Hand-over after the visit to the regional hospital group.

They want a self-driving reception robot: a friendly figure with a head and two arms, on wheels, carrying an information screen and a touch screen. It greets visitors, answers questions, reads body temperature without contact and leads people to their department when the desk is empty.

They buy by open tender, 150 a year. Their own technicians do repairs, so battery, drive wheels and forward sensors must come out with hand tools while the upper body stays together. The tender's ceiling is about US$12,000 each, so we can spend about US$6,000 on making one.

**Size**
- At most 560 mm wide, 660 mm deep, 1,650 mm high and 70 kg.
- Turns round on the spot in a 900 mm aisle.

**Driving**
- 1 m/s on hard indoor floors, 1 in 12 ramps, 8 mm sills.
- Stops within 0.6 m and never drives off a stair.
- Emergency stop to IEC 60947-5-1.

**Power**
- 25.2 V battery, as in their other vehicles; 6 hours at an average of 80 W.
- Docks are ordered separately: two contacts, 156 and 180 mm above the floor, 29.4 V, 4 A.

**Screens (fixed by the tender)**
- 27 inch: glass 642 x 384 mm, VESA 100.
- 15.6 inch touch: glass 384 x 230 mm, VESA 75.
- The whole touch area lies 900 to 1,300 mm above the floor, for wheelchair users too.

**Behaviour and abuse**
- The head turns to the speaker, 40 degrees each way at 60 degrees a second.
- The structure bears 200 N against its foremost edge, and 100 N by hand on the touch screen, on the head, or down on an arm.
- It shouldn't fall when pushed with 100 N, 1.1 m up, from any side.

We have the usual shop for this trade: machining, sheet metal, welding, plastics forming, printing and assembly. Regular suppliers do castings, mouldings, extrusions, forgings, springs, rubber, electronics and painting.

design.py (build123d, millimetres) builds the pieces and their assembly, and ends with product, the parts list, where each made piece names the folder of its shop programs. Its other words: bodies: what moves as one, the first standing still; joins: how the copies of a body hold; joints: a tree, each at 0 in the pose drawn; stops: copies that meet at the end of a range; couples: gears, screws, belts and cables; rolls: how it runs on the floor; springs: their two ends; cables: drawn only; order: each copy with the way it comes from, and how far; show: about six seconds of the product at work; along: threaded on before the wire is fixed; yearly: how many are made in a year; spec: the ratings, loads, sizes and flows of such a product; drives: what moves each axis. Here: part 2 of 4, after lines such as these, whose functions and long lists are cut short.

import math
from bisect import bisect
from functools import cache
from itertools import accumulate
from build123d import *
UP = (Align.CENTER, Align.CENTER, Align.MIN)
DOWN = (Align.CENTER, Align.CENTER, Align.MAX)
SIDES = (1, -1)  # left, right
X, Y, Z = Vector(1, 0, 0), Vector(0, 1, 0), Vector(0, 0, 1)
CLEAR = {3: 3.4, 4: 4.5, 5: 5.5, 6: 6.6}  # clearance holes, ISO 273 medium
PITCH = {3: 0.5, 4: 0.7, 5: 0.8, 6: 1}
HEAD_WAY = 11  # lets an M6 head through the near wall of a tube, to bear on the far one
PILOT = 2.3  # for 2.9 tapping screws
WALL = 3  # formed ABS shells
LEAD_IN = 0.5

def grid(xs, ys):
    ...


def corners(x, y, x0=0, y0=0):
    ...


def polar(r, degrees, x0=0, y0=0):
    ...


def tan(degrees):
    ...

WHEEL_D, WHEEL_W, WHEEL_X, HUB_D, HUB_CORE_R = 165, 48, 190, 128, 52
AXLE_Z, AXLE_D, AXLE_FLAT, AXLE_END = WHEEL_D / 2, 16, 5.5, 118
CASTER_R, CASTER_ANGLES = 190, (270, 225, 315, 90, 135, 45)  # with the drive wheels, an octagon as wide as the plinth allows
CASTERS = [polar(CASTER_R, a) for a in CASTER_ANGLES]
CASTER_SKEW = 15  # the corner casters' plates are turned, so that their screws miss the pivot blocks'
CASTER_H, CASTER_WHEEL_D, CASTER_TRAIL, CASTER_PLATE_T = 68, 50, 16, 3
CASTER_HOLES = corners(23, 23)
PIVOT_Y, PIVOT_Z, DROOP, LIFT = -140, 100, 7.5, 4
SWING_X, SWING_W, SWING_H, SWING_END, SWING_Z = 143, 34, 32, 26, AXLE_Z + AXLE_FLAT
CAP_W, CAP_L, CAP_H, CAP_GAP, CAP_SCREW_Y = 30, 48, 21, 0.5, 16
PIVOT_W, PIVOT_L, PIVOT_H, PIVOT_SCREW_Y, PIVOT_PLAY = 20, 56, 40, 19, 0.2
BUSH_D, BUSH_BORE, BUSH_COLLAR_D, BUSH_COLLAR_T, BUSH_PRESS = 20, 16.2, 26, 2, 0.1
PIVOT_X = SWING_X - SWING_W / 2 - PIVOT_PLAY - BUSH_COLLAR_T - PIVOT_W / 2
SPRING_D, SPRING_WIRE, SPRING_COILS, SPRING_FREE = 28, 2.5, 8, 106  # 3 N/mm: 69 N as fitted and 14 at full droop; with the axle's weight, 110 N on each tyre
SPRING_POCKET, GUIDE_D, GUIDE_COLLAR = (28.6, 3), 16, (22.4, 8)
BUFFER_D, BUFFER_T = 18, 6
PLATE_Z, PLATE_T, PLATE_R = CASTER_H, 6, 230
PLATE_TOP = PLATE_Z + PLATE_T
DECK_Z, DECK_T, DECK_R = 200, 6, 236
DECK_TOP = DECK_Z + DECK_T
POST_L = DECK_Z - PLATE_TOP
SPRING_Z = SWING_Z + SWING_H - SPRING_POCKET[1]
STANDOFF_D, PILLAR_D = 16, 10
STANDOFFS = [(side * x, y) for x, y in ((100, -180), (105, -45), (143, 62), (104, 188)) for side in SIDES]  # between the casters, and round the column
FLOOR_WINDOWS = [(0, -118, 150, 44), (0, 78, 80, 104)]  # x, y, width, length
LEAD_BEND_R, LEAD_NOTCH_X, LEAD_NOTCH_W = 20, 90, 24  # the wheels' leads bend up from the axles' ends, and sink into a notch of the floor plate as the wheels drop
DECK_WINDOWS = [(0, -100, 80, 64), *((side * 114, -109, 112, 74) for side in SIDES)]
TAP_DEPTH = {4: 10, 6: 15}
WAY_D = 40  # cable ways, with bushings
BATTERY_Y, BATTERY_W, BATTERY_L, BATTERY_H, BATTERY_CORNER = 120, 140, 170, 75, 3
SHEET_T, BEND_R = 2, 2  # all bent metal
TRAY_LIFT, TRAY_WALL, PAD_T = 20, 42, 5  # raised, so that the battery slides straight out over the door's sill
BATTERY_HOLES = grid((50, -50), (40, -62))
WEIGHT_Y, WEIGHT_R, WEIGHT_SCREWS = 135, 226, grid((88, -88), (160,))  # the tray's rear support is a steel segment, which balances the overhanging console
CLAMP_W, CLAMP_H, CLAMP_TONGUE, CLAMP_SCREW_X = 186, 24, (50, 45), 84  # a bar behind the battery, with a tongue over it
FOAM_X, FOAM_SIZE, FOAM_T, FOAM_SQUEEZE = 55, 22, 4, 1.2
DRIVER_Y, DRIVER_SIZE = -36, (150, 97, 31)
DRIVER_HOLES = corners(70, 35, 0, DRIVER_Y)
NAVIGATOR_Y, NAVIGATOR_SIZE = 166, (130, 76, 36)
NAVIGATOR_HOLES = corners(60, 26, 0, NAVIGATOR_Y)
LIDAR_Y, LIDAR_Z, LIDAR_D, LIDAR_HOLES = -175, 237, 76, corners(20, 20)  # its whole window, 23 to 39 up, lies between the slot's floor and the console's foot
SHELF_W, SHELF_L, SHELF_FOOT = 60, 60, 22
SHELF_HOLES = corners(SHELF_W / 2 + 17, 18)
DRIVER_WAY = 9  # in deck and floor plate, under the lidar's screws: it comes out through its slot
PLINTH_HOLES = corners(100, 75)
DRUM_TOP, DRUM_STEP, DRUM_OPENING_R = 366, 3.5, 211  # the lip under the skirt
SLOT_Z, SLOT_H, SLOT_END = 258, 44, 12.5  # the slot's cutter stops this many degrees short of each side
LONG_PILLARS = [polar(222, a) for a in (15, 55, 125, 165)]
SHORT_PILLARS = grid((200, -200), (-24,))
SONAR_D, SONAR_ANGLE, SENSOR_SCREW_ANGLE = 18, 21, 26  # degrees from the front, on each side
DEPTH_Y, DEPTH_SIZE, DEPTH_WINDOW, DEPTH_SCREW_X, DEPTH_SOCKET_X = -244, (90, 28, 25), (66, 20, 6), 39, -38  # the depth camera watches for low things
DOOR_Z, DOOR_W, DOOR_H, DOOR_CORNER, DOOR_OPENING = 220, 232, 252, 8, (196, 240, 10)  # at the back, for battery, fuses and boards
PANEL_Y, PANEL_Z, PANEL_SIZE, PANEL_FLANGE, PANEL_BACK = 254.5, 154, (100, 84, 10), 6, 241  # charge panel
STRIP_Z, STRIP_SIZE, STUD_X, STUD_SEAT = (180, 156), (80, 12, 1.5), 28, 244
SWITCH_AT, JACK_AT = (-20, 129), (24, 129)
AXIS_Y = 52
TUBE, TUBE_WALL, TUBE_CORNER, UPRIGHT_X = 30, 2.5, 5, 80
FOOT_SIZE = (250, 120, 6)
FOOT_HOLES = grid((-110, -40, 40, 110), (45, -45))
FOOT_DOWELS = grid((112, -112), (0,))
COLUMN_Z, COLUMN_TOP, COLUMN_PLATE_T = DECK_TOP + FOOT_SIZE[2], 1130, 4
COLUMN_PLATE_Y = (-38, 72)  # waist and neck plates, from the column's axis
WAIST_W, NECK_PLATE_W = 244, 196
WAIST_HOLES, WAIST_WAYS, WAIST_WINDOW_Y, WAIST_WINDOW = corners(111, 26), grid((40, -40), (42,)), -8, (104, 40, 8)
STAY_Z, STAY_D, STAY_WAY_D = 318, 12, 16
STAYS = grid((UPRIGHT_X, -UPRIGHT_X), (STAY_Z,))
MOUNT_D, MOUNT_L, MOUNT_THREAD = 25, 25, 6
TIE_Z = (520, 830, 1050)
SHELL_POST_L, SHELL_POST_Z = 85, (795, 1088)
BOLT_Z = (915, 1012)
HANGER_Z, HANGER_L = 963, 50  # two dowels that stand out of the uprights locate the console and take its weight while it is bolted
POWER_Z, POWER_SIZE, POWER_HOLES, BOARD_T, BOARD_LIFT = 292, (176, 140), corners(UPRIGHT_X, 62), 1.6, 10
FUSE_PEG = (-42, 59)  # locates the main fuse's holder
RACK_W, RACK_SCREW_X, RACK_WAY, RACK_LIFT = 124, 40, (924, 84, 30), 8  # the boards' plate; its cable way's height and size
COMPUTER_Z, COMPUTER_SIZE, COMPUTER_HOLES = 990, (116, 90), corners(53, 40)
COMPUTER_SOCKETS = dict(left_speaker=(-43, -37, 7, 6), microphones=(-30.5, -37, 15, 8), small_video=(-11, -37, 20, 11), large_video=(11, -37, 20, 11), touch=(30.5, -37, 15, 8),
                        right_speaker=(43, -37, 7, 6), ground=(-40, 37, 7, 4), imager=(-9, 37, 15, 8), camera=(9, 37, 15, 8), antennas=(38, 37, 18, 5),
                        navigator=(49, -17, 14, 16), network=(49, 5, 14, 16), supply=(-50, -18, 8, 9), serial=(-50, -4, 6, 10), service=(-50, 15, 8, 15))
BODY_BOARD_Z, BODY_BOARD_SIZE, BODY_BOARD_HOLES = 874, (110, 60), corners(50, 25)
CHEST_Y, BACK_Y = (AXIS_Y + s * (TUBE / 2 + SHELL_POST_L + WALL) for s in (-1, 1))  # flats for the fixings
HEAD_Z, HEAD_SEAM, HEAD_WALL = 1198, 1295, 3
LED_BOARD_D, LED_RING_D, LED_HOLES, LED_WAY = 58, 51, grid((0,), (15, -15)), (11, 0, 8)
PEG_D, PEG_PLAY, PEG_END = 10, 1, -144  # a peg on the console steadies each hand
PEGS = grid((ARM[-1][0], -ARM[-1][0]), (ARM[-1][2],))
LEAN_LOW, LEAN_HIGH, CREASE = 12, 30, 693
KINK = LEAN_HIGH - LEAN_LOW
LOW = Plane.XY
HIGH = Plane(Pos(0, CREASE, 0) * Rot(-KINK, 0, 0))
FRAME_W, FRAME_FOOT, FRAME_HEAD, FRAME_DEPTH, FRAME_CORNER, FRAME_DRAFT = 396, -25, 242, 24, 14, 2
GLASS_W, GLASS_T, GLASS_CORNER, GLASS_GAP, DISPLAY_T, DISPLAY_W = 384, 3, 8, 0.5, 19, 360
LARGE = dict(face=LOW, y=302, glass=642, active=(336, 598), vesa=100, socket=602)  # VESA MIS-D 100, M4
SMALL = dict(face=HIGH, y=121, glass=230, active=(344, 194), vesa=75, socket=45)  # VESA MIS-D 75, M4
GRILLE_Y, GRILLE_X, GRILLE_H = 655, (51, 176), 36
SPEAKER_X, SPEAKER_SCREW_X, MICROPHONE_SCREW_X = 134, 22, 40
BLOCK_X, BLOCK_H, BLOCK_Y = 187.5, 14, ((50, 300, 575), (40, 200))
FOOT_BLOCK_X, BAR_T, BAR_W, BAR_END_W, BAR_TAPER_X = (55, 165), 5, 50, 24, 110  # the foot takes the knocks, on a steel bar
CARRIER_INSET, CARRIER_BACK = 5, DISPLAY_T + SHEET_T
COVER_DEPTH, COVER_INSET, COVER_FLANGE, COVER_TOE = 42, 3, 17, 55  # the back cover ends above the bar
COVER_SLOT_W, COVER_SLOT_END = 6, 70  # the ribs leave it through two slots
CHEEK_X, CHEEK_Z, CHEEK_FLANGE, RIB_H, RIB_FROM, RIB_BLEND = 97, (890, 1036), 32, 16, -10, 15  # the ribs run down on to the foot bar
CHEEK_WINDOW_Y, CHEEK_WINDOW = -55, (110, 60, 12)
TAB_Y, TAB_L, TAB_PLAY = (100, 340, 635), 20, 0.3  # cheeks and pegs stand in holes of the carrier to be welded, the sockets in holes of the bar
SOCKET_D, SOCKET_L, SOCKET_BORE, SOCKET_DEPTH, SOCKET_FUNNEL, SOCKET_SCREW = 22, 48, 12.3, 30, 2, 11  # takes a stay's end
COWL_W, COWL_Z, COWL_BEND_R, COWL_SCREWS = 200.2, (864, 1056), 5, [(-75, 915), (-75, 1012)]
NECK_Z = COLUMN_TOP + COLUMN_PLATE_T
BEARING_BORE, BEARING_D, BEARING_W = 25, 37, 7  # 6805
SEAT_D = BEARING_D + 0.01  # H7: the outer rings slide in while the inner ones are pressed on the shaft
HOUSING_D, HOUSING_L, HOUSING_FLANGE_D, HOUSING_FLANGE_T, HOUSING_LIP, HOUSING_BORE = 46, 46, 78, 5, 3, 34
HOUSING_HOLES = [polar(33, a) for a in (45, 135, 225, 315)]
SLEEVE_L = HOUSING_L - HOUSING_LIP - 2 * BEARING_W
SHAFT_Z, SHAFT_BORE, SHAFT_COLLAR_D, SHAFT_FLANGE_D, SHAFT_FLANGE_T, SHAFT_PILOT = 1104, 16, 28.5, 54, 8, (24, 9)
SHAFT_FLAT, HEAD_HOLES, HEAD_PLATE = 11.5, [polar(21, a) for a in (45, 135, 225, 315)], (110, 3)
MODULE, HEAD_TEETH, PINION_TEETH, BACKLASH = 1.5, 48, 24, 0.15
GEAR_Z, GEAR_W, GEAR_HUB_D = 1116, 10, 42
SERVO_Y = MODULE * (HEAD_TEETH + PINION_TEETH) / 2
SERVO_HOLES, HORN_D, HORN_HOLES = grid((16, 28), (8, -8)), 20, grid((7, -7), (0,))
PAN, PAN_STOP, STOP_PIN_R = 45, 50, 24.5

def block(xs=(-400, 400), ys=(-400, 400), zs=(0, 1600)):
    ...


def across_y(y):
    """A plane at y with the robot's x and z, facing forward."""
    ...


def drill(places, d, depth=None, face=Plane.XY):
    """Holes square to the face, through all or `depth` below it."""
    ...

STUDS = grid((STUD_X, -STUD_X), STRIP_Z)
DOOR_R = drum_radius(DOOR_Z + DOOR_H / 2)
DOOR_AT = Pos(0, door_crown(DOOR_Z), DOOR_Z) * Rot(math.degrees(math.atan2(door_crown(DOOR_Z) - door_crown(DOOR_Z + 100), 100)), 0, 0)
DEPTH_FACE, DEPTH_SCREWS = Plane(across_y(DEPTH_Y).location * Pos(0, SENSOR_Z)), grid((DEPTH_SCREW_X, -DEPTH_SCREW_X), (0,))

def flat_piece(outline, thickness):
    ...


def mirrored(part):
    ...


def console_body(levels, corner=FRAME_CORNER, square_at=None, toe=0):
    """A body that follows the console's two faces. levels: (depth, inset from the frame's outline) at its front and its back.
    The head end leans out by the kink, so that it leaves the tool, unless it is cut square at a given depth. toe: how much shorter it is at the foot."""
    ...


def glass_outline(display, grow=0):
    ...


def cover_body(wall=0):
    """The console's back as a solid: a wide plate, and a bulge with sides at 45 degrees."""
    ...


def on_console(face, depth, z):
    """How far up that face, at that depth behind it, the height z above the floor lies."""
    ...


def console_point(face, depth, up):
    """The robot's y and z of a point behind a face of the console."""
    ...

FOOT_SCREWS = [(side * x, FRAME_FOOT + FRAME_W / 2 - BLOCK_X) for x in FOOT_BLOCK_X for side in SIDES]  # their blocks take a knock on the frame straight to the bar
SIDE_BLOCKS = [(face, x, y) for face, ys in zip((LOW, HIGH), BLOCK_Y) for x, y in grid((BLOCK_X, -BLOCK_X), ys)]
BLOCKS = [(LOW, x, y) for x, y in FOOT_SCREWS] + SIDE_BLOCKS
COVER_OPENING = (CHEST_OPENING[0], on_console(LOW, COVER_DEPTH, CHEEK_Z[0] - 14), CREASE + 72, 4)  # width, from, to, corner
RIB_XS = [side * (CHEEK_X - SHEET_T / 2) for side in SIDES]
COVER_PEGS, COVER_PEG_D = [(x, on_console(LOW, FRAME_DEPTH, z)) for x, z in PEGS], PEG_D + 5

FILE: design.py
def make_console_back():
    outline = console_body([(depth, COVER_INSET) for depth in (CARRIER_BACK - 1, COVER_DEPTH + 1)], square_at=CARRIER_BACK, toe=COVER_TOE)
    outside, room = cover_body(), cover_body(WALL)
    with BuildPart() as cover:
        add(outside)
        add(outline, mode=Mode.INTERSECT)
        add(room, mode=Mode.SUBTRACT)
        width, start, end, corner = COVER_OPENING
        with BuildSketch():
            with Locations((0, (start + end) / 2)):
                RectangleRounded(width, end - start, corner)
            with Locations(*grid(RIB_XS, (COVER_SLOT_END / 2,))):
                SlotCenterToCenter(COVER_SLOT_END, COVER_SLOT_W, rotation=90)
        extrude(amount=-120, mode=Mode.SUBTRACT)
        drill(COVER_PEGS, COVER_PEG_D)
        for face, x, y in SIDE_BLOCKS:
            drill([(x, y)], CLEAR[3], COVER_DEPTH, face)
    return cover.part


COWL_R, COWL_BACK, COWL_SEAM = COWL_BEND_R + WALL, CHEST_Y - 0.5, 0.4


def cowl_side():
    """The flat of the cowl's side, as y and z. Its front edge follows the console's back."""
    depth, low, high = COVER_DEPTH + 0.5, COWL_Z[0] + COWL_R, COWL_Z[1] - COWL_R
    behind = lambda face, z: console_point(face, depth, on_console(face, depth, z))[0]
    return [(behind(LOW, low), low), (COWL_BACK, low), (COWL_BACK, high), (behind(HIGH, COWL_Z[1]), high), console_point(LOW, depth, CREASE - depth * tan(KINK / 2))]


def make_cowl():
    """The duct between chest and console: one strip, bent hot, with its seam underneath."""
    foot, heel, shoulder_point, head, kink = cowl_side()
    with BuildPart() as cowl:
        with BuildSketch(across_y(COWL_BACK)):
            with Locations((0, sum(COWL_Z) / 2)):
                RectangleRounded(COWL_W, COWL_Z[1] - COWL_Z[0], COWL_R)
                RectangleRounded(COWL_W - 2 * WALL, COWL_Z[1] - COWL_Z[0] - 2 * WALL, COWL_BEND_R, mode=Mode.SUBTRACT)
                Rectangle(COWL_SEAM, COWL_W, align=(Align.CENTER, Align.MAX), mode=Mode.SUBTRACT)
        extrude(amount=COWL_BACK - foot[0])
        with BuildSketch(Plane.YZ):
            Polygon(foot, kink, head, (head[0], COWL_Z[1] + 1), (foot[0], COWL_Z[1] + 1), align=None)
        extrude(amount=COWL_W, both=True, mode=Mode.SUBTRACT)
        drill(COWL_SCREWS, CLEAR[4], face=Plane.YZ)
    return cowl.part


BLOCK_WALL, BLOCK_W, BLOCK_PILOT = 2, 24, (PILOT / 2 + 0.07, PILOT / 2 - 0.07, BLOCK_H)


def make_fixing_block():
    """A screw boss on an angle, which is bonded by its back or by its foot."""
    reach = lambda z: FRAME_W / 2 - WALL - BLOCK_X - 0.05 + (DISPLAY_T - z) * tan(FRAME_DRAFT)
    with BuildPart() as fixing:
        with BuildSketch(Plane.XZ):
            Polygon((-6, 0), (reach(0), 0), (reach(BLOCK_H), BLOCK_H), (reach(BLOCK_H) - 1.6, BLOCK_H), (reach(BLOCK_WALL) - 2.3, BLOCK_WALL), (-6, BLOCK_WALL), align=None)
        extrude(amount=BLOCK_W / 2, both=True)
        for z, lean in ((0, 0), (BLOCK_H, 0.2)):  # the back's ends and the rib lean in
            with BuildSketch(Plane.XY.offset(z)):
                Rectangle(40, BLOCK_W - 2 * lean)
        loft(mode=Mode.INTERSECT)
        for z, width in ((0, 1.6), (BLOCK_H - 2, 1.2)):
            with BuildSketch(Plane.XY.offset(z)):
                Rectangle(7, width, align=(Align.MIN, Align.CENTER))
        loft()
        Cone(3.2, 2.9, BLOCK_H, align=UP)
        Cone(*BLOCK_PILOT, align=UP, mode=Mode.SUBTRACT)
    return fixing.part


def vesa_holes(display):
    return corners(display["vesa"] / 2, display["vesa"] / 2, 0, display["y"])


SPEAKERS = grid((SPEAKER_X, -SPEAKER_X), (GRILLE_Y,))
AUDIO_SCREWS = [(x + s * SPEAKER_SCREW_X, y) for x, y in SPEAKERS for s in SIDES] + grid((MICROPHONE_SCREW_X, -MICROPHONE_SCREW_X), (GRILLE_Y,))
CARRIER_WINDOWS = ([(0, 145, 164, 170), (0, LARGE["y"], 76, 76), (0, 495, 164, 246)] + [(side * 143, y, 66, length) for y, length in ((176, 220), (437, 246)) for side in SIDES],
                   [(0, 45, 100, 36), (0, SMALL["y"], 44, 60), (0, 200, 120, 44)] + [(side * 128, SMALL["y"], 84, 170) for side in SIDES])
BEND_SETBACK = CARRIER_BACK * tan(KINK / 2) + BEND_R * tan(KINK / 2)  # from the faces' crease to each end of the carrier's bend


def lean_hole(d, thickness):
    """The length and width of the hole that a level bar needs in a sheet at the console's lean."""
    return d / math.cos(math.radians(LEAN_LOW)) + thickness * tan(LEAN_LOW) + TAB_PLAY, d + TAB_PLAY


def carrier_leaf(high):
    """The flat part of the carrier behind one face of the console."""
    face, display = ((LOW, LARGE), (HIGH, SMALL))[high]
    foot, head = (BEND_SETBACK, FRAME_HEAD - 2) if high else (FRAME_FOOT + CARRIER_INSET, CREASE - BEND_SETBACK)
    with BuildSketch() as leaf:
        with Locations((0, (foot + head) / 2)):
            Rectangle(FRAME_W - 2 * CARRIER_INSET, head - foot)
        fillet(leaf.vertices().group_by(Axis.Y)[-high], FRAME_CORNER - CARRIER_INSET)
        for x, y, width, length in CARRIER_WINDOWS[high]:
            with Locations((x, y)):
                RectangleRounded(width, length, 8, mode=Mode.SUBTRACT)
        punch(vesa_holes(display), CLEAR[4])
        punch([(x, y) for on, x, y in BLOCKS if on is face], CLEAR[3])
        if not high:
            punch(AUDIO_SCREWS, CLEAR[3])
            punch([*SPEAKERS, (0, GRILLE_Y)], 14)  # cable ways
            with Locations(*grid(RIB_XS, TAB_Y)):
                Rectangle(SHEET_T + TAB_PLAY, TAB_L + TAB_PLAY, mode=Mode.SUBTRACT)
            with Locations(*[(x, on_console(LOW, CARRIER_BACK - SHEET_T / 2, z)) for x, z in PEGS]):
                SlotOverall(*lean_hole(PEG_D, SHEET_T), rotation=90, mode=Mode.SUBTRACT)
    return leaf.sketch


def punch(places, d):
    """Round holes in the sketch that is being drawn."""
    add([Face(Wire([Edge.make_circle(d / 2, Plane((x, y, 0)))])) for x, y in places], mode=Mode.SUBTRACT)


def make_carrier():
    with BuildPart() as carrier:
        for high, face in enumerate((LOW, HIGH)):
            extrude(face.offset(-CARRIER_BACK) * carrier_leaf(high), amount=SHEET_T, dir=face.z_dir)
        with BuildSketch(Plane(origin=(0, CREASE - BEND_SETBACK, -CARRIER_BACK), x_dir=X, z_dir=-Y)):
            Rectangle(FRAME_W - 2 * CARRIER_INSET, SHEET_T, align=(Align.CENTER, Align.MIN))
        revolve(axis=Axis((0, CREASE - BEND_SETBACK, -CARRIER_BACK - BEND_R), -X), revolution_arc=KINK)
    return carrier.part


COLUMN_FRONT, COLUMN_BACK = AXIS_Y - TUBE / 2, AXIS_Y + TUBE / 2
CHEEK_BEND_Y = COLUMN_FRONT - SHEET_T - BEND_R
CLINCH = {4: (5.4, 7.9, 2), 6: (8.7, 11, 4)}  # self-clinching nuts: hole, across, high
SPEAKER_WAY, SPEAKER_WAY_D = 34, 16  # a cable way, this far behind the console's face; its grommet leaves 13 for a plug of 9.2 over the corners


def cheek_leaf():
    """The cheek from the side, up to its bend. It runs on down the carrier as a rib, and steps on to the foot bar."""
    behind = lambda face, depth, z: console_point(face, depth, on_console(face, depth, z))
    root = behind(LOW, CARRIER_BACK + RIB_H, CHEEK_Z[0])
    tab = ((CARRIER_BACK, TAB_L / 2), (DISPLAY_T + TAB_PLAY, TAB_L / 2), (DISPLAY_T + TAB_PLAY, -TAB_L / 2), (CARRIER_BACK, -TAB_L / 2))
    tabs = [console_point(LOW, depth, y + up) for y in TAB_Y[::-1] for depth, up in tab]
    step, bar_back = FRAME_FOOT + CARRIER_INSET + BAR_W + TAB_PLAY, CARRIER_BACK + BAR_T
    toe = ((CARRIER_BACK, step), (bar_back, step), (bar_back, RIB_FROM), (CARRIER_BACK + RIB_H, RIB_FROM + RIB_H))
    with BuildSketch() as leaf:
        Polygon((CHEEK_BEND_Y, CHEEK_Z[0]), (CHEEK_BEND_Y, CHEEK_Z[1]), behind(HIGH, CARRIER_BACK, CHEEK_Z[1]),
                console_point(LOW, CARRIER_BACK, CREASE - CARRIER_BACK * tan(KINK / 2)), *tabs, *(console_point(LOW, *point) for point in toe), root, align=None)
        fillet(leaf.vertices().sort_by_distance(root)[0], RIB_BLEND)
        punch([console_point(LOW, SPEAKER_WAY, GRILLE_Y)], SPEAKER_WAY_D)
        with Locations((CHEEK_WINDOW_Y, HANGER_Z)):
            RectangleRounded(*CHEEK_WINDOW, mode=Mode.SUBTRACT)
    return leaf.sketch


def make_left_cheek():
    with BuildPart() as cheek:
        with BuildSketch(Plane.XY.offset(CHEEK_Z[0])):
            with Locations((CHEEK_X - SHEET_T - BEND_R, CHEEK_BEND_Y)):
                Circle(BEND_R + SHEET_T)
                Circle(BEND_R, mode=Mode.SUBTRACT)
                Rectangle(10, 10, align=Align.MIN, mode=Mode.INTERSECT)
            with Locations((CHEEK_X - CHEEK_FLANGE, COLUMN_FRONT - SHEET_T)):
                Rectangle(CHEEK_FLANGE - SHEET_T - BEND_R, SHEET_T, align=Align.MIN)
        extrude(amount=CHEEK_Z[1] - CHEEK_Z[0])
        drill(grid((UPRIGHT_X,), BOLT_Z), CLINCH[6][0], face=Plane.XZ)
        drill([(UPRIGHT_X, HANGER_Z)], CLEAR[6], face=Plane.XZ)
        extrude(Plane.YZ.offset(CHEEK_X) * cheek_leaf(), amount=SHEET_T, dir=-X)
        drill(COWL_SCREWS, CLINCH[4][0], face=Plane.YZ)
    return cheek.part


def make_right_cheek():
    return mirrored(make_left_cheek())


def foot_bar_outline():
    half, foot = FRAME_W / 2 - CARRIER_INSET, FRAME_FOOT + CARRIER_INSET
    left = [(half, foot), (half, foot + BAR_END_W), (BAR_TAPER_X, foot + BAR_W)]
    with BuildSketch() as outline:
        Polygon(*left, *[(-x, y) for x, y in left[::-1]], align=None)
        fillet(outline.vertices(), FRAME_CORNER - CARRIER_INSET)
        with Locations(*[(x, on_console(LOW, CARRIER_BACK + BAR_T / 2, z)) for x, z in STAYS]):
            SlotOverall(*lean_hole(SOCKET_D, BAR_T), rotation=90, mode=Mode.SUBTRACT)
    return outline.sketch


def make_foot_bar():
    """Lies on the carrier's back, and leads a knock anywhere on the console's foot into the two stays."""
    return plate(foot_bar_outline(), BAR_T, {CLEAR[3]: FOOT_SCREWS})


def console_y(depth, z):
    """The robot's y at that depth behind the lower face, and that height."""
    return console_point(LOW, depth, on_console(LOW, depth, z))[0]


SOCKET_Y, STAY_Y = console_y(CARRIER_BACK, STAY_Z) + SOCKET_L, COLUMN_FRONT - MOUNT_L
STAY_L, PEG_L = round(STAY_Y - SOCKET_Y + SOCKET_DEPTH - 4), PEG_END - console_y(DISPLAY_T + TAB_PLAY, PEGS[0][1])


def prop(d, length):
    """A bar that is sawn to the console's lean."""
    with BuildPart() as bar:
        Cylinder(d / 2, length + 10, align=UP)
        split(bisect_by=Plane(origin=(0, 0, length), z_dir=(0, tan(LEAN_LOW), 1)), keep=Keep.BOTTOM)
    return bar.part


def make_stay_socket():
    """Its funnel finds the stay as the console is pushed home, and a set screw from below locks the stay wherever it ends."""
    r = SOCKET_BORE / 2
    bar, bore = prop(SOCKET_D, SOCKET_L), turned([(0, 0), (r + SOCKET_FUNNEL, 0), (r, SOCKET_FUNNEL), (r, SOCKET_DEPTH), (0, SOCKET_DEPTH + r / tan(59))])
    with BuildPart() as socket:
        add(bar)
        add(bore, mode=Mode.SUBTRACT)
        drill([(0, SOCKET_SCREW)], 6, SOCKET_D / 2, across_y(-SOCKET_D / 2))  # M6
    return socket.part


def make_hand_peg():
    bar = prop(PEG_D, PEG_L)
    with BuildPart() as peg:
        add(bar)
        chamfer(peg.edges().sort_by(Axis.Z)[0], PEG_PLAY)
    return peg.part


# Chassis

def floor_plate_outline():
    with BuildSketch() as outline:
        Circle(PLATE_R)
        for side in SIDES:
            with Locations((side * (WHEEL_X - WHEEL_W / 2 - 4 + 50), 0)):
                RectangleRounded(100, WHEEL_D + 14, 6, mode=Mode.SUBTRACT)
            with Locations((side * (SWING_X - SWING_W / 2 - 3 + 50), 0)):  # the arm sinks into the plate at full droop
                RectangleRounded(100, 82, 4, mode=Mode.SUBTRACT)
            with Locations((side * (AXLE_END + 28), 0)):  # the axle and its cap sink into the plate
                RectangleRounded(84, CAP_L + 6, 6, mode=Mode.SUBTRACT)
            with Locations((side * AXLE_END, 0)):  # and so do the wheel's leads
                RectangleRounded(2 * (AXLE_END - LEAD_NOTCH_X), LEAD_NOTCH_W, 10, mode=Mode.SUBTRACT)
        with Locations((0, DRIVER_Y)):  # the motor controller goes in from below
            RectangleRounded(DRIVER_SIZE[0] - 20, DRIVER_SIZE[1] + 2, 1, mode=Mode.SUBTRACT)
        for x, y, width, length in FLOOR_WINDOWS:
            with Locations((x, y)):
                RectangleRounded(width, length, 10, mode=Mode.SUBTRACT)
        punch(LIDAR_SCREWS, DRIVER_WAY)
        punch(STANDOFFS, CLEAR[6])
    return outline.sketch


CASTER_MOUNTS = [Pos(x, y) * Rot(0, 0, CASTER_SKEW * math.sin(math.radians(2 * a))) for (x, y), a in zip(CASTERS, CASTER_ANGLES)]
CASTER_SCREWS = [tuple((mount * Pos(*hole)).position)[:2] for mount in CASTER_MOUNTS for hole in CASTER_HOLES]
BATTERY_SCREWS = [(x, BATTERY_Y + y) for x, y in BATTERY_HOLES]
TRAY_SPACERS, WEIGHT_TAPS = [(x, y) for x, y in BATTERY_SCREWS if y < WEIGHT_Y], [(x, y) for x, y in BATTERY_SCREWS if y > WEIGHT_Y]
SHELF_SCREWS = [(x, LIDAR_Y + y) for x, y in SHELF_HOLES]
LIDAR_SCREWS = [(x, LIDAR_Y + y) for x, y in LIDAR_HOLES]
PIVOT_SCREWS = corners(PIVOT_X, PIVOT_SCREW_Y, 0, PIVOT_Y)
SPRINGS = grid((SWING_X, -SWING_X), (0,))
FLOOR_TAPS = {6: PIVOT_SCREWS + WEIGHT_SCREWS, 5: CASTER_SCREWS, 4: TRAY_SPACERS + DRIVER_HOLES + PLINTH_HOLES}
DECK_TAPS = {4: SHELF_SCREWS + NAVIGATOR_HOLES}
DOWEL_D, STOP_PIN_D, PIN_PRESS = 6, 6, 0.03
COLUMN_BOLTS, DOWELS = ([(x, AXIS_Y + y) for x, y in places] for places in (FOOT_HOLES, FOOT_DOWELS))


def plate(outline, thickness, holes):
    """A cut plate with its drilled holes, {diameter: places}."""
    with BuildPart() as piece:
        extrude(outline, amount=thickness)
        for d, places in holes.items():
            drill(places, d)
    return piece.part


def make_floor_plate():
    return plate(floor_plate_outline(), PLATE_T, FLOOR_TAPS)


def counterweight_outline():
    with BuildSketch() as outline:
        Circle(WEIGHT_R)
        with Locations((0, WEIGHT_Y)):
            Rectangle(2 * WEIGHT_R, WEIGHT_R, align=(Align.CENTER, Align.MIN), mode=Mode.INTERSECT)
        fillet(outline.vertices(), 10)
        for x, y in STANDOFFS[-2:]:
            with Locations((x, y + 20)):
                SlotCenterToCenter(40, STANDOFF_D + 6, rotation=90, mode=Mode.SUBTRACT)
    return outline.sketch


def make_counterweight():
    bare, tap = plate(counterweight_outline(), TRAY_LIFT, {CLEAR[6]: WEIGHT_SCREWS}), turned([*tapped_end(4), (0, 0)])
    with BuildPart() as weight:
        add(bare)
        with Locations(*[Pos(x, y, TRAY_LIFT) * Rot(180, 0, 0) for x, y in WEIGHT_TAPS]):
            add(tap, mode=Mode.SUBTRACT)
    return weight.part


def deck_outline():
    with BuildSketch() as outline:
        Circle(DECK_R)
        with Locations((0, DECK_R + 2)):  # a way for the leads of battery and charge panel
            RectangleRounded(110, 48, 10, mode=Mode.SUBTRACT)
        for x, y, width, length in DECK_WINDOWS:
            with Locations((x, y)):
                RectangleRounded(width, length, 10, mode=Mode.SUBTRACT)
        punch(LIDAR_SCREWS, DRIVER_WAY)
        punch(SPRINGS + STANDOFFS, CLEAR[6])
        punch([(0, AXIS_Y)], WAY_D)
    return outline.sketch


def make_deck():
    return plate(deck_outline(), DECK_T, {**DECK_TAPS, CLEAR[4]: LONG_PILLARS + SHORT_PILLARS, CLINCH[6][0]: COLUMN_BOLTS, DOWEL_D - PIN_PRESS: DOWELS})


def tapped_end(m):
    """The outline of a blind tapped hole in the end at z = 0, from its point outward."""
    core, thread = (m - PITCH[m]) / 2, TAP_DEPTH[m]
    drilled = thread + 4 * PITCH[m]
    return [(0, drilled + core / tan(59)), (core, drilled), (core, thread), (m / 2, thread), (m / 2, 0)]


def rod(d, length, m):
    """A bar with a tapped hole in each end."""
    end = [*tapped_end(m), (d / 2 - LEAD_IN, 0), (d / 2, LEAD_IN)]
    return turned(end + [(r, length - z) for r, z in end[::-1]])


def turned(profile):
    """A solid of revolution about z, from its (radius, height) outline."""
    with BuildPart() as piece:
        with BuildSketch(Plane.XZ):
            Polygon(*profile, align=None)
        revolve(axis=Axis.Z)
    return piece.part


RODS = {"Stay": (STAY_D, STAY_L, 6), "Standoff": (STANDOFF_D, POST_L, 6),
        "Long pillar": (PILLAR_D, DRUM_TOP - WALL - DECK_TOP, 4), "Short pillar": (PILLAR_D, SLOT_Z - WALL - DECK_TOP, 4)}


def make_stay():
    """Goes in through the drum with its stud, and is screwed into its mount, in sight, before the skirt goes on."""
    return rod(*RODS["Stay"])


def make_standoff():
    return rod(*RODS["Standoff"])


def make_long_pillar():
    return rod(*RODS["Long pillar"])


def make_short_pillar():
    return rod(*RODS["Short pillar"])


CAP_HOLES, SWING_CORNER = grid((0,), (CAP_SCREW_Y, -CAP_SCREW_Y)), 6
SWING_L, SWING_STEP = 2 * SWING_END - PIVOT_Y, PIVOT_Z - AXLE_Z
SWING_SEATS = ((0, 0), (PIVOT_Y, SWING_STEP))  # y and height of the faces that the two flats are drawn against


def make_swing_arm():
    """The origin is on its underside, over the wheel's axle."""
    screw_hole = turned([*tapped_end(6), (0, 0)])
    with BuildPart() as arm:
        with BuildSketch():
            with Locations((0, PIVOT_Y / 2)):
                RectangleRounded(SWING_W, SWING_L, SWING_CORNER)
        extrude(amount=SWING_H)
        with Locations((0, PIVOT_Y, 0)):
            Box(SWING_W, 2 * SWING_END, SWING_STEP, align=UP, mode=Mode.SUBTRACT)
        drill([(0, 0)], *SPRING_POCKET, Plane.XY.offset(SWING_H))
        with Locations(*CAP_HOLES):
            add(screw_hole, mode=Mode.SUBTRACT)
        drill([(x, PIVOT_Y + y) for x, y in CAP_HOLES], 6)  # M6
    return arm.part


CROSS_L = 2 * SWING_X + SWING_W


def make_cross_shaft():
    """Its two flats lie in one plane, and hold the arms in line."""
    r = AXLE_D / 2
    with BuildPart() as shaft:
        add(turned([(0, 0), (r - LEAD_IN, 0), (r, LEAD_IN), (r, CROSS_L - LEAD_IN), (r - LEAD_IN, CROSS_L), (0, CROSS_L)]))
        for start in (0, CROSS_L - SWING_W):
            add(block(ys=(AXLE_FLAT, 20), zs=(start, start + SWING_W)), mode=Mode.SUBTRACT)
    return shaft.part


PIVOT_RISE = PIVOT_Z - PLATE_TOP - PIVOT_H / 2  # of the bore, over the block's middle


def make_pivot_block():
    """Its bore lies along z. The blocks are screwed down with the shaft in them, and so line themselves up."""
    with BuildPart() as pivot:
        with Locations((0, -PIVOT_RISE)):
            Box(PIVOT_L, PIVOT_H, PIVOT_W, align=UP)
        with Locations((0, 0, PIVOT_W)):
            CounterSinkHole(BUSH_D / 2, BUSH_D / 2 + LEAD_IN, counter_sink_angle=90)
        drill(grid((PIVOT_SCREW_Y, -PIVOT_SCREW_Y), (PIVOT_W / 2,)), CLEAR[6], face=Plane.XZ)
    return pivot.part


CAP_SEAT = AXLE_FLAT - CAP_GAP  # the axle's centre, below the cap's top


def make_axle_cap():
    """Draws the flat of a wheel's axle, or of the cross shaft, against the swing arm. The origin is on its top."""
    with BuildPart() as cap:
        Box(CAP_W, CAP_L, CAP_H, align=DOWN)
        with BuildSketch(Plane.YZ):
            SlotCenterToCenter(2 * CAP_SEAT, AXLE_D, rotation=90)
        extrude(amount=CAP_W, both=True, mode=Mode.SUBTRACT)
        drill(CAP_HOLES, CLEAR[6])
    return cap.part


BUSH_L = PIVOT_W + BUSH_COLLAR_T
BUSH_OUTSIDE = [(BUSH_D / 2 - LEAD_IN, 0), ((BUSH_D + BUSH_PRESS) / 2, 2), ((BUSH_D + BUSH_PRESS) / 2, PIVOT_W), (BUSH_COLLAR_D / 2, PIVOT_W), (BUSH_COLLAR_D / 2, BUSH_L)]


def make_pivot_bush():
    """Its collar lies between block and arm, and takes the side thrust."""
    return turned([(BUSH_BORE / 2 + LEAD_IN, 0), *BUSH_OUTSIDE, (BUSH_BORE / 2, BUSH_L), (BUSH_BORE / 2, LEAD_IN)])


# At full droop the arms lie on buffers on the floor plate; at full lift the buffers in their spring pockets meet the guides.
UNDERSIDE_Z = PIVOT_Z - (PIVOT_Z - SWING_Z) / math.cos(math.radians(DROOP))  # the drooping arm's underside, drawn on to below the shaft
BUFFER_Y = PIVOT_Y + (UNDERSIDE_Z - PLATE_TOP - BUFFER_T) / tan(DROOP) - BUFFER_D / 2
GUIDE_L = DECK_Z - PIVOT_Z - Vector(0, BUFFER_D / 2 - PIVOT_Y, SPRING_Z + BUFFER_T - PIVOT_Z).rotate(Axis.X, LIFT).Z
GUIDE_OUTSIDE = [(GUIDE_COLLAR[0] / 2, 0), (GUIDE_COLLAR[0] / 2, GUIDE_COLLAR[1]), (GUIDE_D / 2, GUIDE_COLLAR[1] + 6), (GUIDE_D / 2, GUIDE_L - LEAD_IN), (GUIDE_D / 2 - LEAD_IN, GUIDE_L)]


def make_spring_guide():
    """Hangs from the deck inside the spring, and centres its upper end."""
    return turned([*tapped_end(6), *GUIDE_OUTSIDE, (0, GUIDE_L)])


def tube(outside, inside, length):
    return turned([(inside / 2, 0), (outside / 2, 0), (outside / 2, length), (inside / 2, length)])


def make_spring():
    return tube(SPRING_D, SPRING_D - 2 * SPRING_WIRE, DECK_Z - SPRING_Z)


def buffer_outline():
    with BuildSketch() as outline:
        Circle(BUFFER_D / 2)
    return outline.sketch


def make_buffer():
    return flat_piece(buffer_outline(), BUFFER_T)


def hat(span, height, foot, length, holes):
    """A bent hat section along y, standing on its feet. span: over its walls. holes: {diameter: places}."""
    outside = [(span / 2 + foot, SHEET_T), (span / 2, SHEET_T), (span / 2, height)]
    inside = [(span / 2 - SHEET_T, height - SHEET_T), (span / 2 - SHEET_T, 0), (span / 2 + foot, 0)]
    both = lambda points: points + [(-x, z) for x, z in points[::-1]]
    with BuildPart() as piece:
        with BuildSketch(Plane.XZ) as section:
            Polygon(*both(outside), *[(-x, z) for x, z in inside[::-1]], *inside, align=None)
            for (x, z), r in ((outside[1], BEND_R), (outside[2], BEND_R + SHEET_T), (inside[0], BEND_R), (inside[1], BEND_R + SHEET_T)):
                fillet([section.vertices().sort_by_distance((s * x, z))[0] for s in SIDES], r)
        extrude(amount=length / 2, both=True)
        for d, places in holes.items():
            drill(places, d)
    return piece.part


SHELF = (SHELF_W, LIDAR_Z - DECK_TOP, SHELF_FOOT, SHELF_L, {CLEAR[4]: SHELF_HOLES, CLEAR[3]: LIDAR_HOLES, 16: [(0, 0)]})


def make_lidar_shelf():
    return hat(*SHELF)


# Tray and clamp, from the middle of the tray's underside
BEND_OUT = BEND_R + SHEET_T
TRAY_W, TRAY_FRONT, TRAY_BACK = BATTERY_W + 1 + 2 * SHEET_T, -BATTERY_L / 2 - SHEET_T, BATTERY_L / 2 + FOAM_T - FOAM_SQUEEZE
WALL_FROM, FRONT_WALL_W = TRAY_FRONT + 10, TRAY_W - 20
CLAMP_Z, CLAMP_TOP = TRAY_WALL - CLAMP_H / 2, 2 * SHEET_T + PAD_T + BATTERY_H + 0.5
CLAMP_SCREWS = grid((CLAMP_SCREW_X, -CLAMP_SCREW_X), (CLAMP_Z,))

def bent_strip(face, corner, legs, start, end):
    """A strip with one square bend, extruded from start to end. corner: the bend's outside; legs: how far it runs from there along the face's x and y."""
    (x, y), (a, b) = corner, legs
    u, v = math.copysign(SHEET_T, a), math.copysign(SHEET_T, b)
    with BuildPart() as strip:
        with BuildSketch(face.offset(start)) as section:
            Polygon((x, y), (x + a, y), (x + a, y + v), (x + u, y + v), (x + u, y + b), (x, y + b), align=None)
            for point, r in (((x, y), BEND_OUT), ((x + u, y + v), BEND_R)):
                fillet(section.vertices().sort_by_distance(point)[0], r)
        extrude(amount=end - start, dir=face.z_dir)
    return strip.part


def make_battery_tray():
    """Open toward the door. Its side walls end in ears for the clamp."""
    half, end = TRAY_W / 2, TRAY_BACK - BEND_OUT
    walls = [bent_strip(Plane.XZ, (side * half, 0), (-side * half, TRAY_WALL), -end, -WALL_FROM) for side in SIDES]
    ears = [bent_strip(Plane.XY, (side * (half - SHEET_T), TRAY_BACK), (side * (CLAMP_W / 2 - half + SHEET_T), -10), TRAY_WALL - CLAMP_H, TRAY_WALL) for side in SIDES]
    front = bent_strip(Plane.YZ, (TRAY_FRONT, 0), (20, TRAY_WALL), -FRONT_WALL_W / 2, FRONT_WALL_W / 2)
    with BuildPart() as tray:
        add([*walls, *ears, front])
        drill(BATTERY_HOLES, CLEAR[4])
        drill(CLAMP_SCREWS, CLINCH[4][0], face=Plane.XZ)
    return tray.part


def clamp_bar():
    with BuildSketch() as outline:
        with Locations((0, CLAMP_Z)):
            RectangleRounded(CLAMP_W, CLAMP_H, 3)
        punch(CLAMP_SCREWS, CLEAR[4])
    return outline.sketch


def make_battery_clamp():
    width, length = CLAMP_TONGUE
    tongue = bent_strip(Plane.YZ, (TRAY_BACK + SHEET_T, CLAMP_TOP), (-length, CLAMP_Z - CLAMP_TOP), -width / 2, width / 2)
    bar = across_y(TRAY_BACK) * clamp_bar()
    with BuildPart() as clamp:
        extrude(bar, amount=SHEET_T, dir=Y)
        add(tongue)
    return clamp.part


def foam_outline():
    with BuildSketch() as outline:
        RectangleRounded(FOAM_SIZE, FOAM_SIZE, 3)
    return outline.sketch


def make_clamp_pad():
    return flat_piece(foam_outline(), FOAM_T)


def pad_outline():
    with BuildSketch() as outline:
        RectangleRounded(BATTERY_W - 18, BATTERY_L - 18, 5)
        punch(BATTERY_HOLES, 10)  # the screws' heads lie below its face
    return outline.sketch


def make_battery_pad():
    """The battery slides on it."""
    return flat_piece(pad_outline(), PAD_T)


ROCKER_HOLE, PANEL_T = (19.2, 12.9), 2


def make_charge_panel():
    """Goes through the door from inside, and is bonded to it by its flange."""
    face, inside_door = across_y(PANEL_Y), DOOR_AT * Pos(0, -DOOR_R, -DOOR_H) * Solid.make_cylinder(DOOR_R - 0.05, 2 * DOOR_H)

    def prism(grow, start, **words):
        with BuildSketch(face.offset(start)) as outline:
            with Locations((0, PANEL_Z)):
                RectangleRounded(PANEL_SIZE[0] + 2 * grow, PANEL_SIZE[1] + 2 * grow, PANEL_SIZE[2] + grow)
        extrude(outline.sketch, amount=PANEL_Y - PANEL_BACK - start, **words)

    with BuildPart() as panel:
        prism(PANEL_FLANGE, 0)
        add(inside_door, mode=Mode.INTERSECT)
        prism(0, 0)
        prism(-2.5, WALL, mode=Mode.SUBTRACT)
        with BuildSketch(face):
            with Locations(*STUDS):
                Circle(4.5)
        extrude(amount=PANEL_Y - STUD_SEAT)
        with BuildSketch(face):
            with Locations(*grid((0,), STRIP_Z)):
                SlotOverall(STRIP_SIZE[0] + 0.4, STRIP_SIZE[1] + 0.4)
        extrude(amount=0.5, mode=Mode.SUBTRACT)
        with BuildSketch(face):
            with Locations(SWITCH_AT):
                Rectangle(*ROCKER_HOLE)
        extrude(amount=15, mode=Mode.SUBTRACT)
        drill(STUDS, CLEAR[3], face=face)
        drill([JACK_AT], 8.2, face=face)
        drill([SWITCH_AT], 25, 10, face.offset(10 + PANEL_T))
        drill([JACK_AT], 20, 10, face.offset(10 + PANEL_T))
    return panel.part


def strip_outline():
    with BuildSketch() as outline:
        SlotOverall(*STRIP_SIZE[:2])
    return outline.sketch


def make_charge_strip():
    return plate(strip_outline(), STRIP_SIZE[2], {3: grid((STUD_X, -STUD_X), (0,))})


# Column

def foot_outline():
    with BuildSketch() as outline:
        RectangleRounded(*FOOT_SIZE[:2], 10)
        punch(FOOT_HOLES, CLEAR[6])
        punch([(0, 0)], WAY_D)
    return outline.sketch


def make_column_foot():
    return plate(foot_outline(), FOOT_SIZE[2], {DOWEL_D + 0.1: FOOT_DOWELS})


def square_tube(length):
    with BuildPart() as piece:
        with BuildSketch():
            RectangleRounded(TUBE, TUBE, TUBE_CORNER)
            RectangleRounded(TUBE - 2 * TUBE_WALL, TUBE - 2 * TUBE_WALL, TUBE_CORNER - TUBE_WALL, mode=Mode.SUBTRACT)
        extrude(amount=length)
    return piece.part


UPRIGHT_L, TIE_L = COLUMN_TOP - COLUMN_Z, 2 * UPRIGHT_X - TUBE
POWER_SCREW_Z = [POWER_Z + z for x, z in POWER_HOLES if x > 0]


def make_upright():
    with BuildPart() as upright:
        add(square_tube(UPRIGHT_L))
        drill([(0, z - COLUMN_Z) for z in SHELL_POST_Z], 4, face=Plane.XZ)  # M4
        drill([(0, z - COLUMN_Z) for z in (STAY_Z, *BOLT_Z)], CLEAR[6], face=Plane.XZ)
        drill([(0, z - COLUMN_Z) for z in (STAY_Z, *BOLT_Z)], HEAD_WAY, TUBE / 2, Plane.XZ)
        drill([(0, HANGER_Z - COLUMN_Z)], DOWEL_D - PIN_PRESS, face=Plane.XZ)
        drill([(0, z - COLUMN_Z) for z in POWER_SCREW_Z], 3, TUBE / 2, Plane.XZ)  # M3
    return upright.part


def make_tie():
    with BuildPart() as tie:
        add(square_tube(TIE_L))
        drill([(0, TIE_L / 2 + s * RACK_SCREW_X) for s in SIDES], 4, TUBE / 2, Plane.XZ)  # M4; they vent the tube too
    return tie.part


def column_plate(width):
    with BuildSketch() as outline:
        with Locations((0, sum(COLUMN_PLATE_Y) / 2)):
            RectangleRounded(width, COLUMN_PLATE_Y[1] - COLUMN_PLATE_Y[0], 8)
    return outline.sketch


def waist_outline():
    with BuildSketch() as outline:
        add(column_plate(WAIST_W))
        with Locations(*grid((UPRIGHT_X, -UPRIGHT_X), (TUBE / 2,))):  # forks for the uprights
            RectangleRounded(TUBE + 0.6, 3 * TUBE, TUBE_CORNER - 1, align=(Align.CENTER, Align.MAX), mode=Mode.SUBTRACT)
        punch(WAIST_WAYS, WAY_D)
        with Locations((0, WAIST_WINDOW_Y)):
            RectangleRounded(*WAIST_WINDOW, mode=Mode.SUBTRACT)
    return outline.sketch


def make_waist_plate():
    return plate(waist_outline(), COLUMN_PLATE_T, {4: WAIST_HOLES})


SERVO_SCREWS = [(x, SERVO_Y + y) for x, y in SERVO_HOLES]


def neck_plate_outline():
    swing = PAN_STOP - math.degrees(0.5 / STOP_PIN_R)
    with BuildSketch() as outline:
        add(column_plate(NECK_PLATE_W))
        punch([(0, 0)], HOUSING_BORE)
        punch([(0, SERVO_Y)], HORN_D + 2)
        SlotArc(Edge.make_circle(STOP_PIN_R, start_angle=270 - swing, end_angle=270 + swing), STOP_PIN_D + 1, mode=Mode.SUBTRACT)  # the head's hard stops
    return outline.sketch


def make_neck_plate():
    return plate(neck_plate_outline(), COLUMN_PLATE_T, {4: HOUSING_HOLES, CLEAR[3]: SERVO_SCREWS})


RACK_HOLE = 4.2  # M3 clinch standoffs
RACK_SCREWS = grid((RACK_SCREW_X, -RACK_SCREW_X), TIE_Z[1:])
RACK_STANDOFFS = [(x, COMPUTER_Z + z) for x, z in COMPUTER_HOLES] + [(x, BODY_BOARD_Z + z) for x, z in BODY_BOARD_HOLES]


def rack_outline():
    with BuildSketch() as outline:
        with Locations((0, sum(TIE_Z[1:]) / 2)):
            RectangleRounded(RACK_W, TIE_Z[2] - TIE_Z[1] + 24, 6)
        with Locations((0, RACK_WAY[0])):
            RectangleRounded(*RACK_WAY[1:], 10, mode=Mode.SUBTRACT)
        punch(RACK_SCREWS, CLEAR[4])
    return outline.sketch


def make_rack_plate():
    return plate(rack_outline(), SHEET_T, {RACK_HOLE: RACK_STANDOFFS})


# Neck

SEAT_DEPTH = HOUSING_L - HOUSING_LIP


def make_neck_housing():
    with BuildPart() as housing:
        add(turned([(SEAT_D / 2 + LEAD_IN, 0), (HOUSING_FLANGE_D / 2, 0), (HOUSING_FLANGE_D / 2, HOUSING_FLANGE_T), (HOUSING_D / 2, HOUSING_FLANGE_T),
                    (HOUSING_D / 2, HOUSING_L - LEAD_IN), (HOUSING_D / 2 - LEAD_IN, HOUSING_L), (HOUSING_BORE / 2, HOUSING_L), (HOUSING_BORE / 2, SEAT_DEPTH),
                    (SEAT_D / 2, SEAT_DEPTH), (SEAT_D / 2, LEAD_IN)]))
        drill(HOUSING_HOLES, CLEAR[4])
    return housing.part


SLEEVE_D, SLEEVE_BORE = BEARING_D - 0.1, HOUSING_BORE - 1


def make_bearing_sleeve():
    return tube(SLEEVE_D, SLEEVE_BORE, SLEEVE_L)


SPACER_BORE = BEARING_BORE + 0.1


def make_bearing_spacer():
    """Between the inner rings, as long as the sleeve between the outer ones."""
    return tube(SHAFT_COLLAR_D, SPACER_BORE, SLEEVE_L)


SHAFT_L, SHAFT_SHOULDER, SHAFT_SEAT = HEAD_Z - HEAD_PLATE[1] - SHAFT_Z, NECK_Z + SEAT_DEPTH - SHAFT_Z, NECK_Z - SHAFT_Z
JOURNAL_D, GEAR_SEAT_D = BEARING_BORE + 0.01, BEARING_BORE - 0.04  # k5 under the bearings
SHAFT_OUTSIDE = [(GEAR_SEAT_D / 2 - LEAD_IN, 0), (GEAR_SEAT_D / 2, LEAD_IN), (GEAR_SEAT_D / 2, SHAFT_SEAT - 1), (JOURNAL_D / 2, SHAFT_SEAT), (JOURNAL_D / 2, SHAFT_SHOULDER),
                 (SHAFT_COLLAR_D / 2, SHAFT_SHOULDER), (SHAFT_COLLAR_D / 2, SHAFT_L - SHAFT_FLANGE_T), (SHAFT_FLANGE_D / 2, SHAFT_L - SHAFT_FLANGE_T),
                 (SHAFT_FLANGE_D / 2, SHAFT_L), (SHAFT_PILOT[0] / 2, SHAFT_L), (SHAFT_PILOT[0] / 2, SHAFT_L + SHAFT_PILOT[1] - LEAD_IN),
                 (SHAFT_PILOT[0] / 2 - LEAD_IN, SHAFT_L + SHAFT_PILOT[1])]
RELIEF = (SHAFT_SEAT + BEARING_W + 1, SHAFT_SHOULDER - BEARING_W - 1)  # between the two journals
SHAFT_RELIEF = [(JOURNAL_D / 2, RELIEF[0]), (BEARING_BORE / 2 - 0.1, RELIEF[0] + 3), (BEARING_BORE / 2 - 0.1, RELIEF[1] - 3), (JOURNAL_D / 2, RELIEF[1])]
HUB_L = GEAR_Z - SHAFT_Z


def make_neck_shaft():
    with BuildPart() as shaft:
        add(turned([(SHAFT_BORE / 2, 0), *SHAFT_OUTSIDE[:4], *SHAFT_RELIEF, *SHAFT_OUTSIDE[4:], (SHAFT_BORE / 2, SHAFT_OUTSIDE[-1][1])]))
        add(block(ys=(-20, -SHAFT_FLAT), zs=(0, HUB_L)), mode=Mode.SUBTRACT)  # for the set screw
        drill(HEAD_HOLES, 4)  # M4
    return shaft.part


def tip_radius(teeth):
    return MODULE * (teeth / 2 + 1)


def spur(teeth):
    """Involute teeth of 20 degrees, the first one on the x axis."""
    pitch, tip = MODULE * teeth / 2, tip_radius(teeth)
    base, root = pitch * math.cos(math.radians(20)), pitch - 1.25 * MODULE
    roll = lambda r: math.degrees(math.tan(a := math.acos(base / max(r, base))) - a)
    half = lambda r: math.degrees((math.pi * MODULE / 2 - BACKLASH) / 2 / pitch) + roll(pitch) - roll(r)
    radii = [root + (tip - root) * k / 4 for k in range(5)]
    edges = []
    for k in range(teeth):
        at, after = 360 * k / teeth, 360 * (k + 1) / teeth
        rise, fall = ([Vector(polar(r, at + s * half(r))) for r in radii] for s in (-1, 1))
        edges += [Edge.make_spline(rise), Edge.make_three_point_arc(rise[-1], polar(tip, at), fall[-1]), Edge.make_spline(fall[::-1]),
                  Edge.make_three_point_arc(fall[0], polar(root, (at + after) / 2), polar(root, after - half(root)))]
    return Face(Wire(edges))


GEAR_OUTSIDE = [(GEAR_HUB_D / 2 - LEAD_IN, 0), (GEAR_HUB_D / 2, LEAD_IN), (GEAR_HUB_D / 2, HUB_L), (tip_radius(HEAD_TEETH), HUB_L), (tip_radius(HEAD_TEETH), HUB_L + GEAR_W),
                (SHAFT_COLLAR_D / 2, HUB_L + GEAR_W), (SHAFT_COLLAR_D / 2, SHAFT_SEAT)]


def make_head_gear():
    with BuildPart() as gear:
        add(turned([(0, 0), *GEAR_OUTSIDE[:3], (0, HUB_L)]))
        extrude(Pos(0, 0, HUB_L) * spur(HEAD_TEETH), amount=GEAR_W, dir=Z)
        Cylinder(SHAFT_COLLAR_D / 2, SHAFT_SEAT, align=UP)
        with Locations((0, 0, SHAFT_SEAT)):
            CounterSinkHole(BEARING_BORE / 2, BEARING_BORE / 2 + LEAD_IN, counter_sink_angle=90)
        drill([(0, -STOP_PIN_R)], STOP_PIN_D - PIN_PRESS)
        drill([(0, HUB_L / 2)], 6, GEAR_HUB_D / 2, across_y(-GEAR_HUB_D / 2))  # M6
    return gear.part


HORN_PILOT = 6


def make_pinion():
    with BuildPart() as pinion:
        extrude(spur(PINION_TEETH), amount=GEAR_W, dir=Z)
        drill([(0, 0)], HORN_PILOT)
        drill(HORN_HOLES, CLEAR[3])
    return pinion.part


def head_plate_outline():
    with BuildSketch() as outline:
        Circle(HEAD_PLATE[0] / 2)
        punch([(0, 0)], SHAFT_PILOT[0] + 0.4)
        punch(HEAD_HOLES, CLEAR[4])
    return outline.sketch


def make_head_plate():
    """Two of these clamp the floor of the head between them."""
    return flat_piece(head_plate_outline(), HEAD_PLATE[1])


# Circuit boards, bare

def board(size, holes):
    with BuildPart() as piece:
        with BuildSketch():
            RectangleRounded(*size, 3)
            punch(holes, 3.2)
        extrude(amount=BOARD_T)
    return piece.part


def make_power_board():
    bare = board(POWER_SIZE, POWER_HOLES)
    with BuildPart() as piece:
        add(bare)
        drill([FUSE_PEG], 2.4)
    return piece.part


def make_body_board():
    return board(BODY_BOARD_SIZE, BODY_BOARD_HOLES)


def make_led_ring():
    with BuildPart() as piece:
        Cylinder(LED_BOARD_D / 2, BOARD_T, align=UP)
        drill(LED_HOLES, 3.2)
        drill([LED_WAY[:2]], LED_WAY[2])
    return piece.part


# Bought units except the displays. The hub wheel's axis is z, with the axle's end toward -z.

def make_hub_stator():
    shoulder = SWING_X + SWING_W / 2 - WHEEL_X
    with BuildPart() as stator:
        add(turned([(4, AXLE_END - WHEEL_X), (AXLE_D / 2 - 1, AXLE_END - WHEEL_X), (AXLE_D / 2, AXLE_END - WHEEL_X + 1), (AXLE_D / 2, shoulder), (11, shoulder),
                    (11, -WHEEL_W / 2), (10, -WHEEL_W / 2), (10, -14), (HUB_CORE_R, -14), (HUB_CORE_R, 14), (0, 14), (0, shoulder), (4, shoulder)]))
        add(block(ys=(AXLE_FLAT, 20), zs=(-100, shoulder)), mode=Mode.SUBTRACT)
    return stator.part


def make_hub_rotor():
    w = WHEEL_W / 2 - 0.1
    with BuildPart() as rotor:
        add(turned([(10.05, -w), (24, -w), (30, 3 - w), (HUB_D / 2 - 8, 3 - w), (HUB_D / 2 - 6, 1 - w), (HUB_D / 2, 1 - w), (HUB_D / 2, w - 1), (HUB_D / 2 - 6, w - 1),
                    (HUB_D / 2 - 8, w - 3), (30, w - 3), (24, w), (0, w), (0, 15), (HUB_CORE_R + 0.5, 15), (HUB_CORE_R + 0.5, -15), (10.05, -15)]))
        drill([polar(HUB_D / 2 - 14, 60 * k) for k in range(6)], 7, 2, Plane.XY.offset(5 - w))
    return rotor.part


def make_tyre():
    with BuildPart() as tyre:
        with BuildSketch(Plane.XZ) as section:
            with Locations((HUB_D / 2, 0)):
                Rectangle((WHEEL_D - HUB_D) / 2, WHEEL_W, align=(Align.MIN, Align.CENTER))
            fillet(section.vertices().group_by(Axis.X)[-1], 12)
            with Locations(*grid((WHEEL_D / 2,), (7, -7))):
                Rectangle(4, 2.5, mode=Mode.SUBTRACT)
        revolve(axis=Axis.Z)
    return tyre.part


CASTER_RACE = CASTER_H - CASTER_PLATE_T - 5


def make_caster_plate():
    with BuildPart() as top:
        with BuildSketch(Plane.XY.offset(CASTER_H)):
            RectangleRounded(60, 60, 6)
            punch(CASTER_HOLES, CLEAR[5])
        extrude(amount=-CASTER_PLATE_T)
        with Locations((0, 0, CASTER_RACE)):
            Cylinder(22, 5, align=UP)
        drill([(0, 0)], 10.1, 6, Plane.XY.offset(CASTER_RACE + 6))
    return top.part


def make_caster_fork():
    axle = (CASTER_TRAIL, CASTER_WHEEL_D / 2)
    with BuildPart() as fork:
        with BuildSketch(Plane.YZ):
            Polygon((-15, CASTER_RACE - 3), (axle[0] - 6, axle[1] - 4), (axle[0] + 7, axle[1]), (16, CASTER_RACE - 3), align=None)
            with Locations(axle):
                Circle(7.5)
        extrude(amount=13, both=True)
        add(block((-10.5, 10.5)), mode=Mode.SUBTRACT)
        with Locations((0, 0, CASTER_RACE)):
            Cylinder(22, 6, align=DOWN)
            Cylinder(5, 5.5, align=UP)
        with Locations((0, *axle)):
            Cylinder(4, 30, rotation=(0, 90, 0))
    return fork.part


def make_caster_wheel():
    with BuildPart() as wheel:
        Cylinder(CASTER_WHEEL_D / 2, 20.6)
        fillet(wheel.edges().filter_by(GeomType.CIRCLE), 4)
        drill([(0, 0)], 8.1)
    return wheel.part


def make_battery():
    with BuildPart() as battery:
        Box(BATTERY_W, BATTERY_L, BATTERY_H, align=UP)
        fillet(battery.edges(), BATTERY_CORNER)
        with Locations((-12, BATTERY_L / 2, BATTERY_H - 26)):  # a hand grip, undercut at its top
            Box(80, 40, 22, mode=Mode.SUBTRACT)
            with Locations((0, -12, 10)):
                Box(80, 16, 20, mode=Mode.SUBTRACT)
    return battery.part


def cased_unit(size, holes, sockets):
    """A finned case on a flange, with a row of sockets at each (x, y, width) on its top."""
    with BuildPart() as unit:
        with BuildSketch():
            RectangleRounded(*size[:2], 3)
            punch(holes, CLEAR[4])
        extrude(amount=SHEET_T)
        Box(size[0] - 22, size[1], size[2] - 6, align=UP)
        with Locations((0, 0, size[2] - 6)):
            with GridLocations(7, 0, 9, 1):
                Box(2, size[1] - 40, 6, align=UP)
            for x, y, width in sockets:
                with Locations((x, y)):
                    Box(width, 12, 6, align=UP)
    return unit.part


def make_motor_controller():
    """The cliff sensors plug in underneath, in sight when the plinth is lowered."""
    case = cased_unit(DRIVER_SIZE, [(x, y - DRIVER_Y) for x, y in DRIVER_HOLES], [(50, 10, 22), (-50, 10, 22), (16, -40, 24), (-24, -40, 22), (0, 40, 30)])
    with BuildPart() as unit:
        add(case)
        Box(44, 12, 6, align=DOWN)
    return unit.part


def make_navigator():
    return cased_unit(NAVIGATOR_SIZE, [(x, y - NAVIGATOR_Y) for x, y in NAVIGATOR_HOLES], [(0, -30, 100), (-32, 30, 36)])


def make_computer():
    with BuildPart() as computer:
        add(board(COMPUTER_SIZE, COMPUTER_HOLES))
        with Locations((0, 0, BOARD_T)):
            with Locations((0, 4)):
                Box(46, 40, 3, align=UP)
                with GridLocations(5.5, 0, 9, 1):
                    Box(2, 40, 14, align=UP)
            for x, y, width, height in COMPUTER_SOCKETS.values():
                with Locations((x, y)):
                    Box(width, height, 9, align=UP)
    return computer.part


def make_lidar():
    with BuildPart() as lidar:
        add(turned([(0, 0), (LIDAR_D / 2, 0), (LIDAR_D / 2, 21), (34, 23), (34, 39), (32, 41), (0, 41)]))
        drill(LIDAR_HOLES, 3, 7, Plane.XY.offset(7))
    return lidar.part


def make_depth_camera():
    """Two lenses and a projector, between two tapped holes; a USB-C socket behind."""
    width, height, depth = DEPTH_SIZE
    with BuildPart() as module:
        with BuildSketch():
            RectangleRounded(width, height, 5)
        extrude(amount=-depth)
        drill(DEPTH_SCREWS, 3, 7)
        drill(grid((25, 0, -25), (0,)), 9, 1)
        with Locations((DEPTH_SOCKET_X, 0, -depth)):
            Box(8.4, 2.6, 6, align=UP, mode=Mode.SUBTRACT)
    return module.part


def snap_in_sensor():
    """The 18 mm housing of sonars, floor and cliff sensors and the dock's receiver. Its lead plugs in behind."""
    return turned([(0, -20), (SONAR_D / 2 - 1, -20), (SONAR_D / 2 - 0.1, -18), (SONAR_D / 2 - 0.1, -9), (SONAR_D / 2 + 0.5, -WALL - 0.4),
                   (SONAR_D / 2 - 0.1, -WALL - 0.4), (SONAR_D / 2 - 0.1, 0), (10.5, 0), (10, 1.5), (7, 1.5), (7, 1), (0, 1)])


def display_case(display):
    with BuildPart() as case:
        extrude(glass_outline(display), amount=-GLASS_T)
        with Locations((0, display["y"])):
            Box(DISPLAY_W, display["glass"] - 24, DISPLAY_T, align=DOWN)
            Box(*display["active"], 1, align=DOWN, mode=Mode.SUBTRACT)
        with Locations((0, display["socket"], -DISPLAY_T)):
            Box(70, 16, 7, align=DOWN)
        drill(vesa_holes(display), 4, 9, Plane.XY.offset(9 - DISPLAY_T))
    return case.part


def display_screen(display):
    with BuildPart() as screen:
        with Locations((0, display["y"])):
            Box(*display["active"], 1, align=DOWN)
    return screen.part
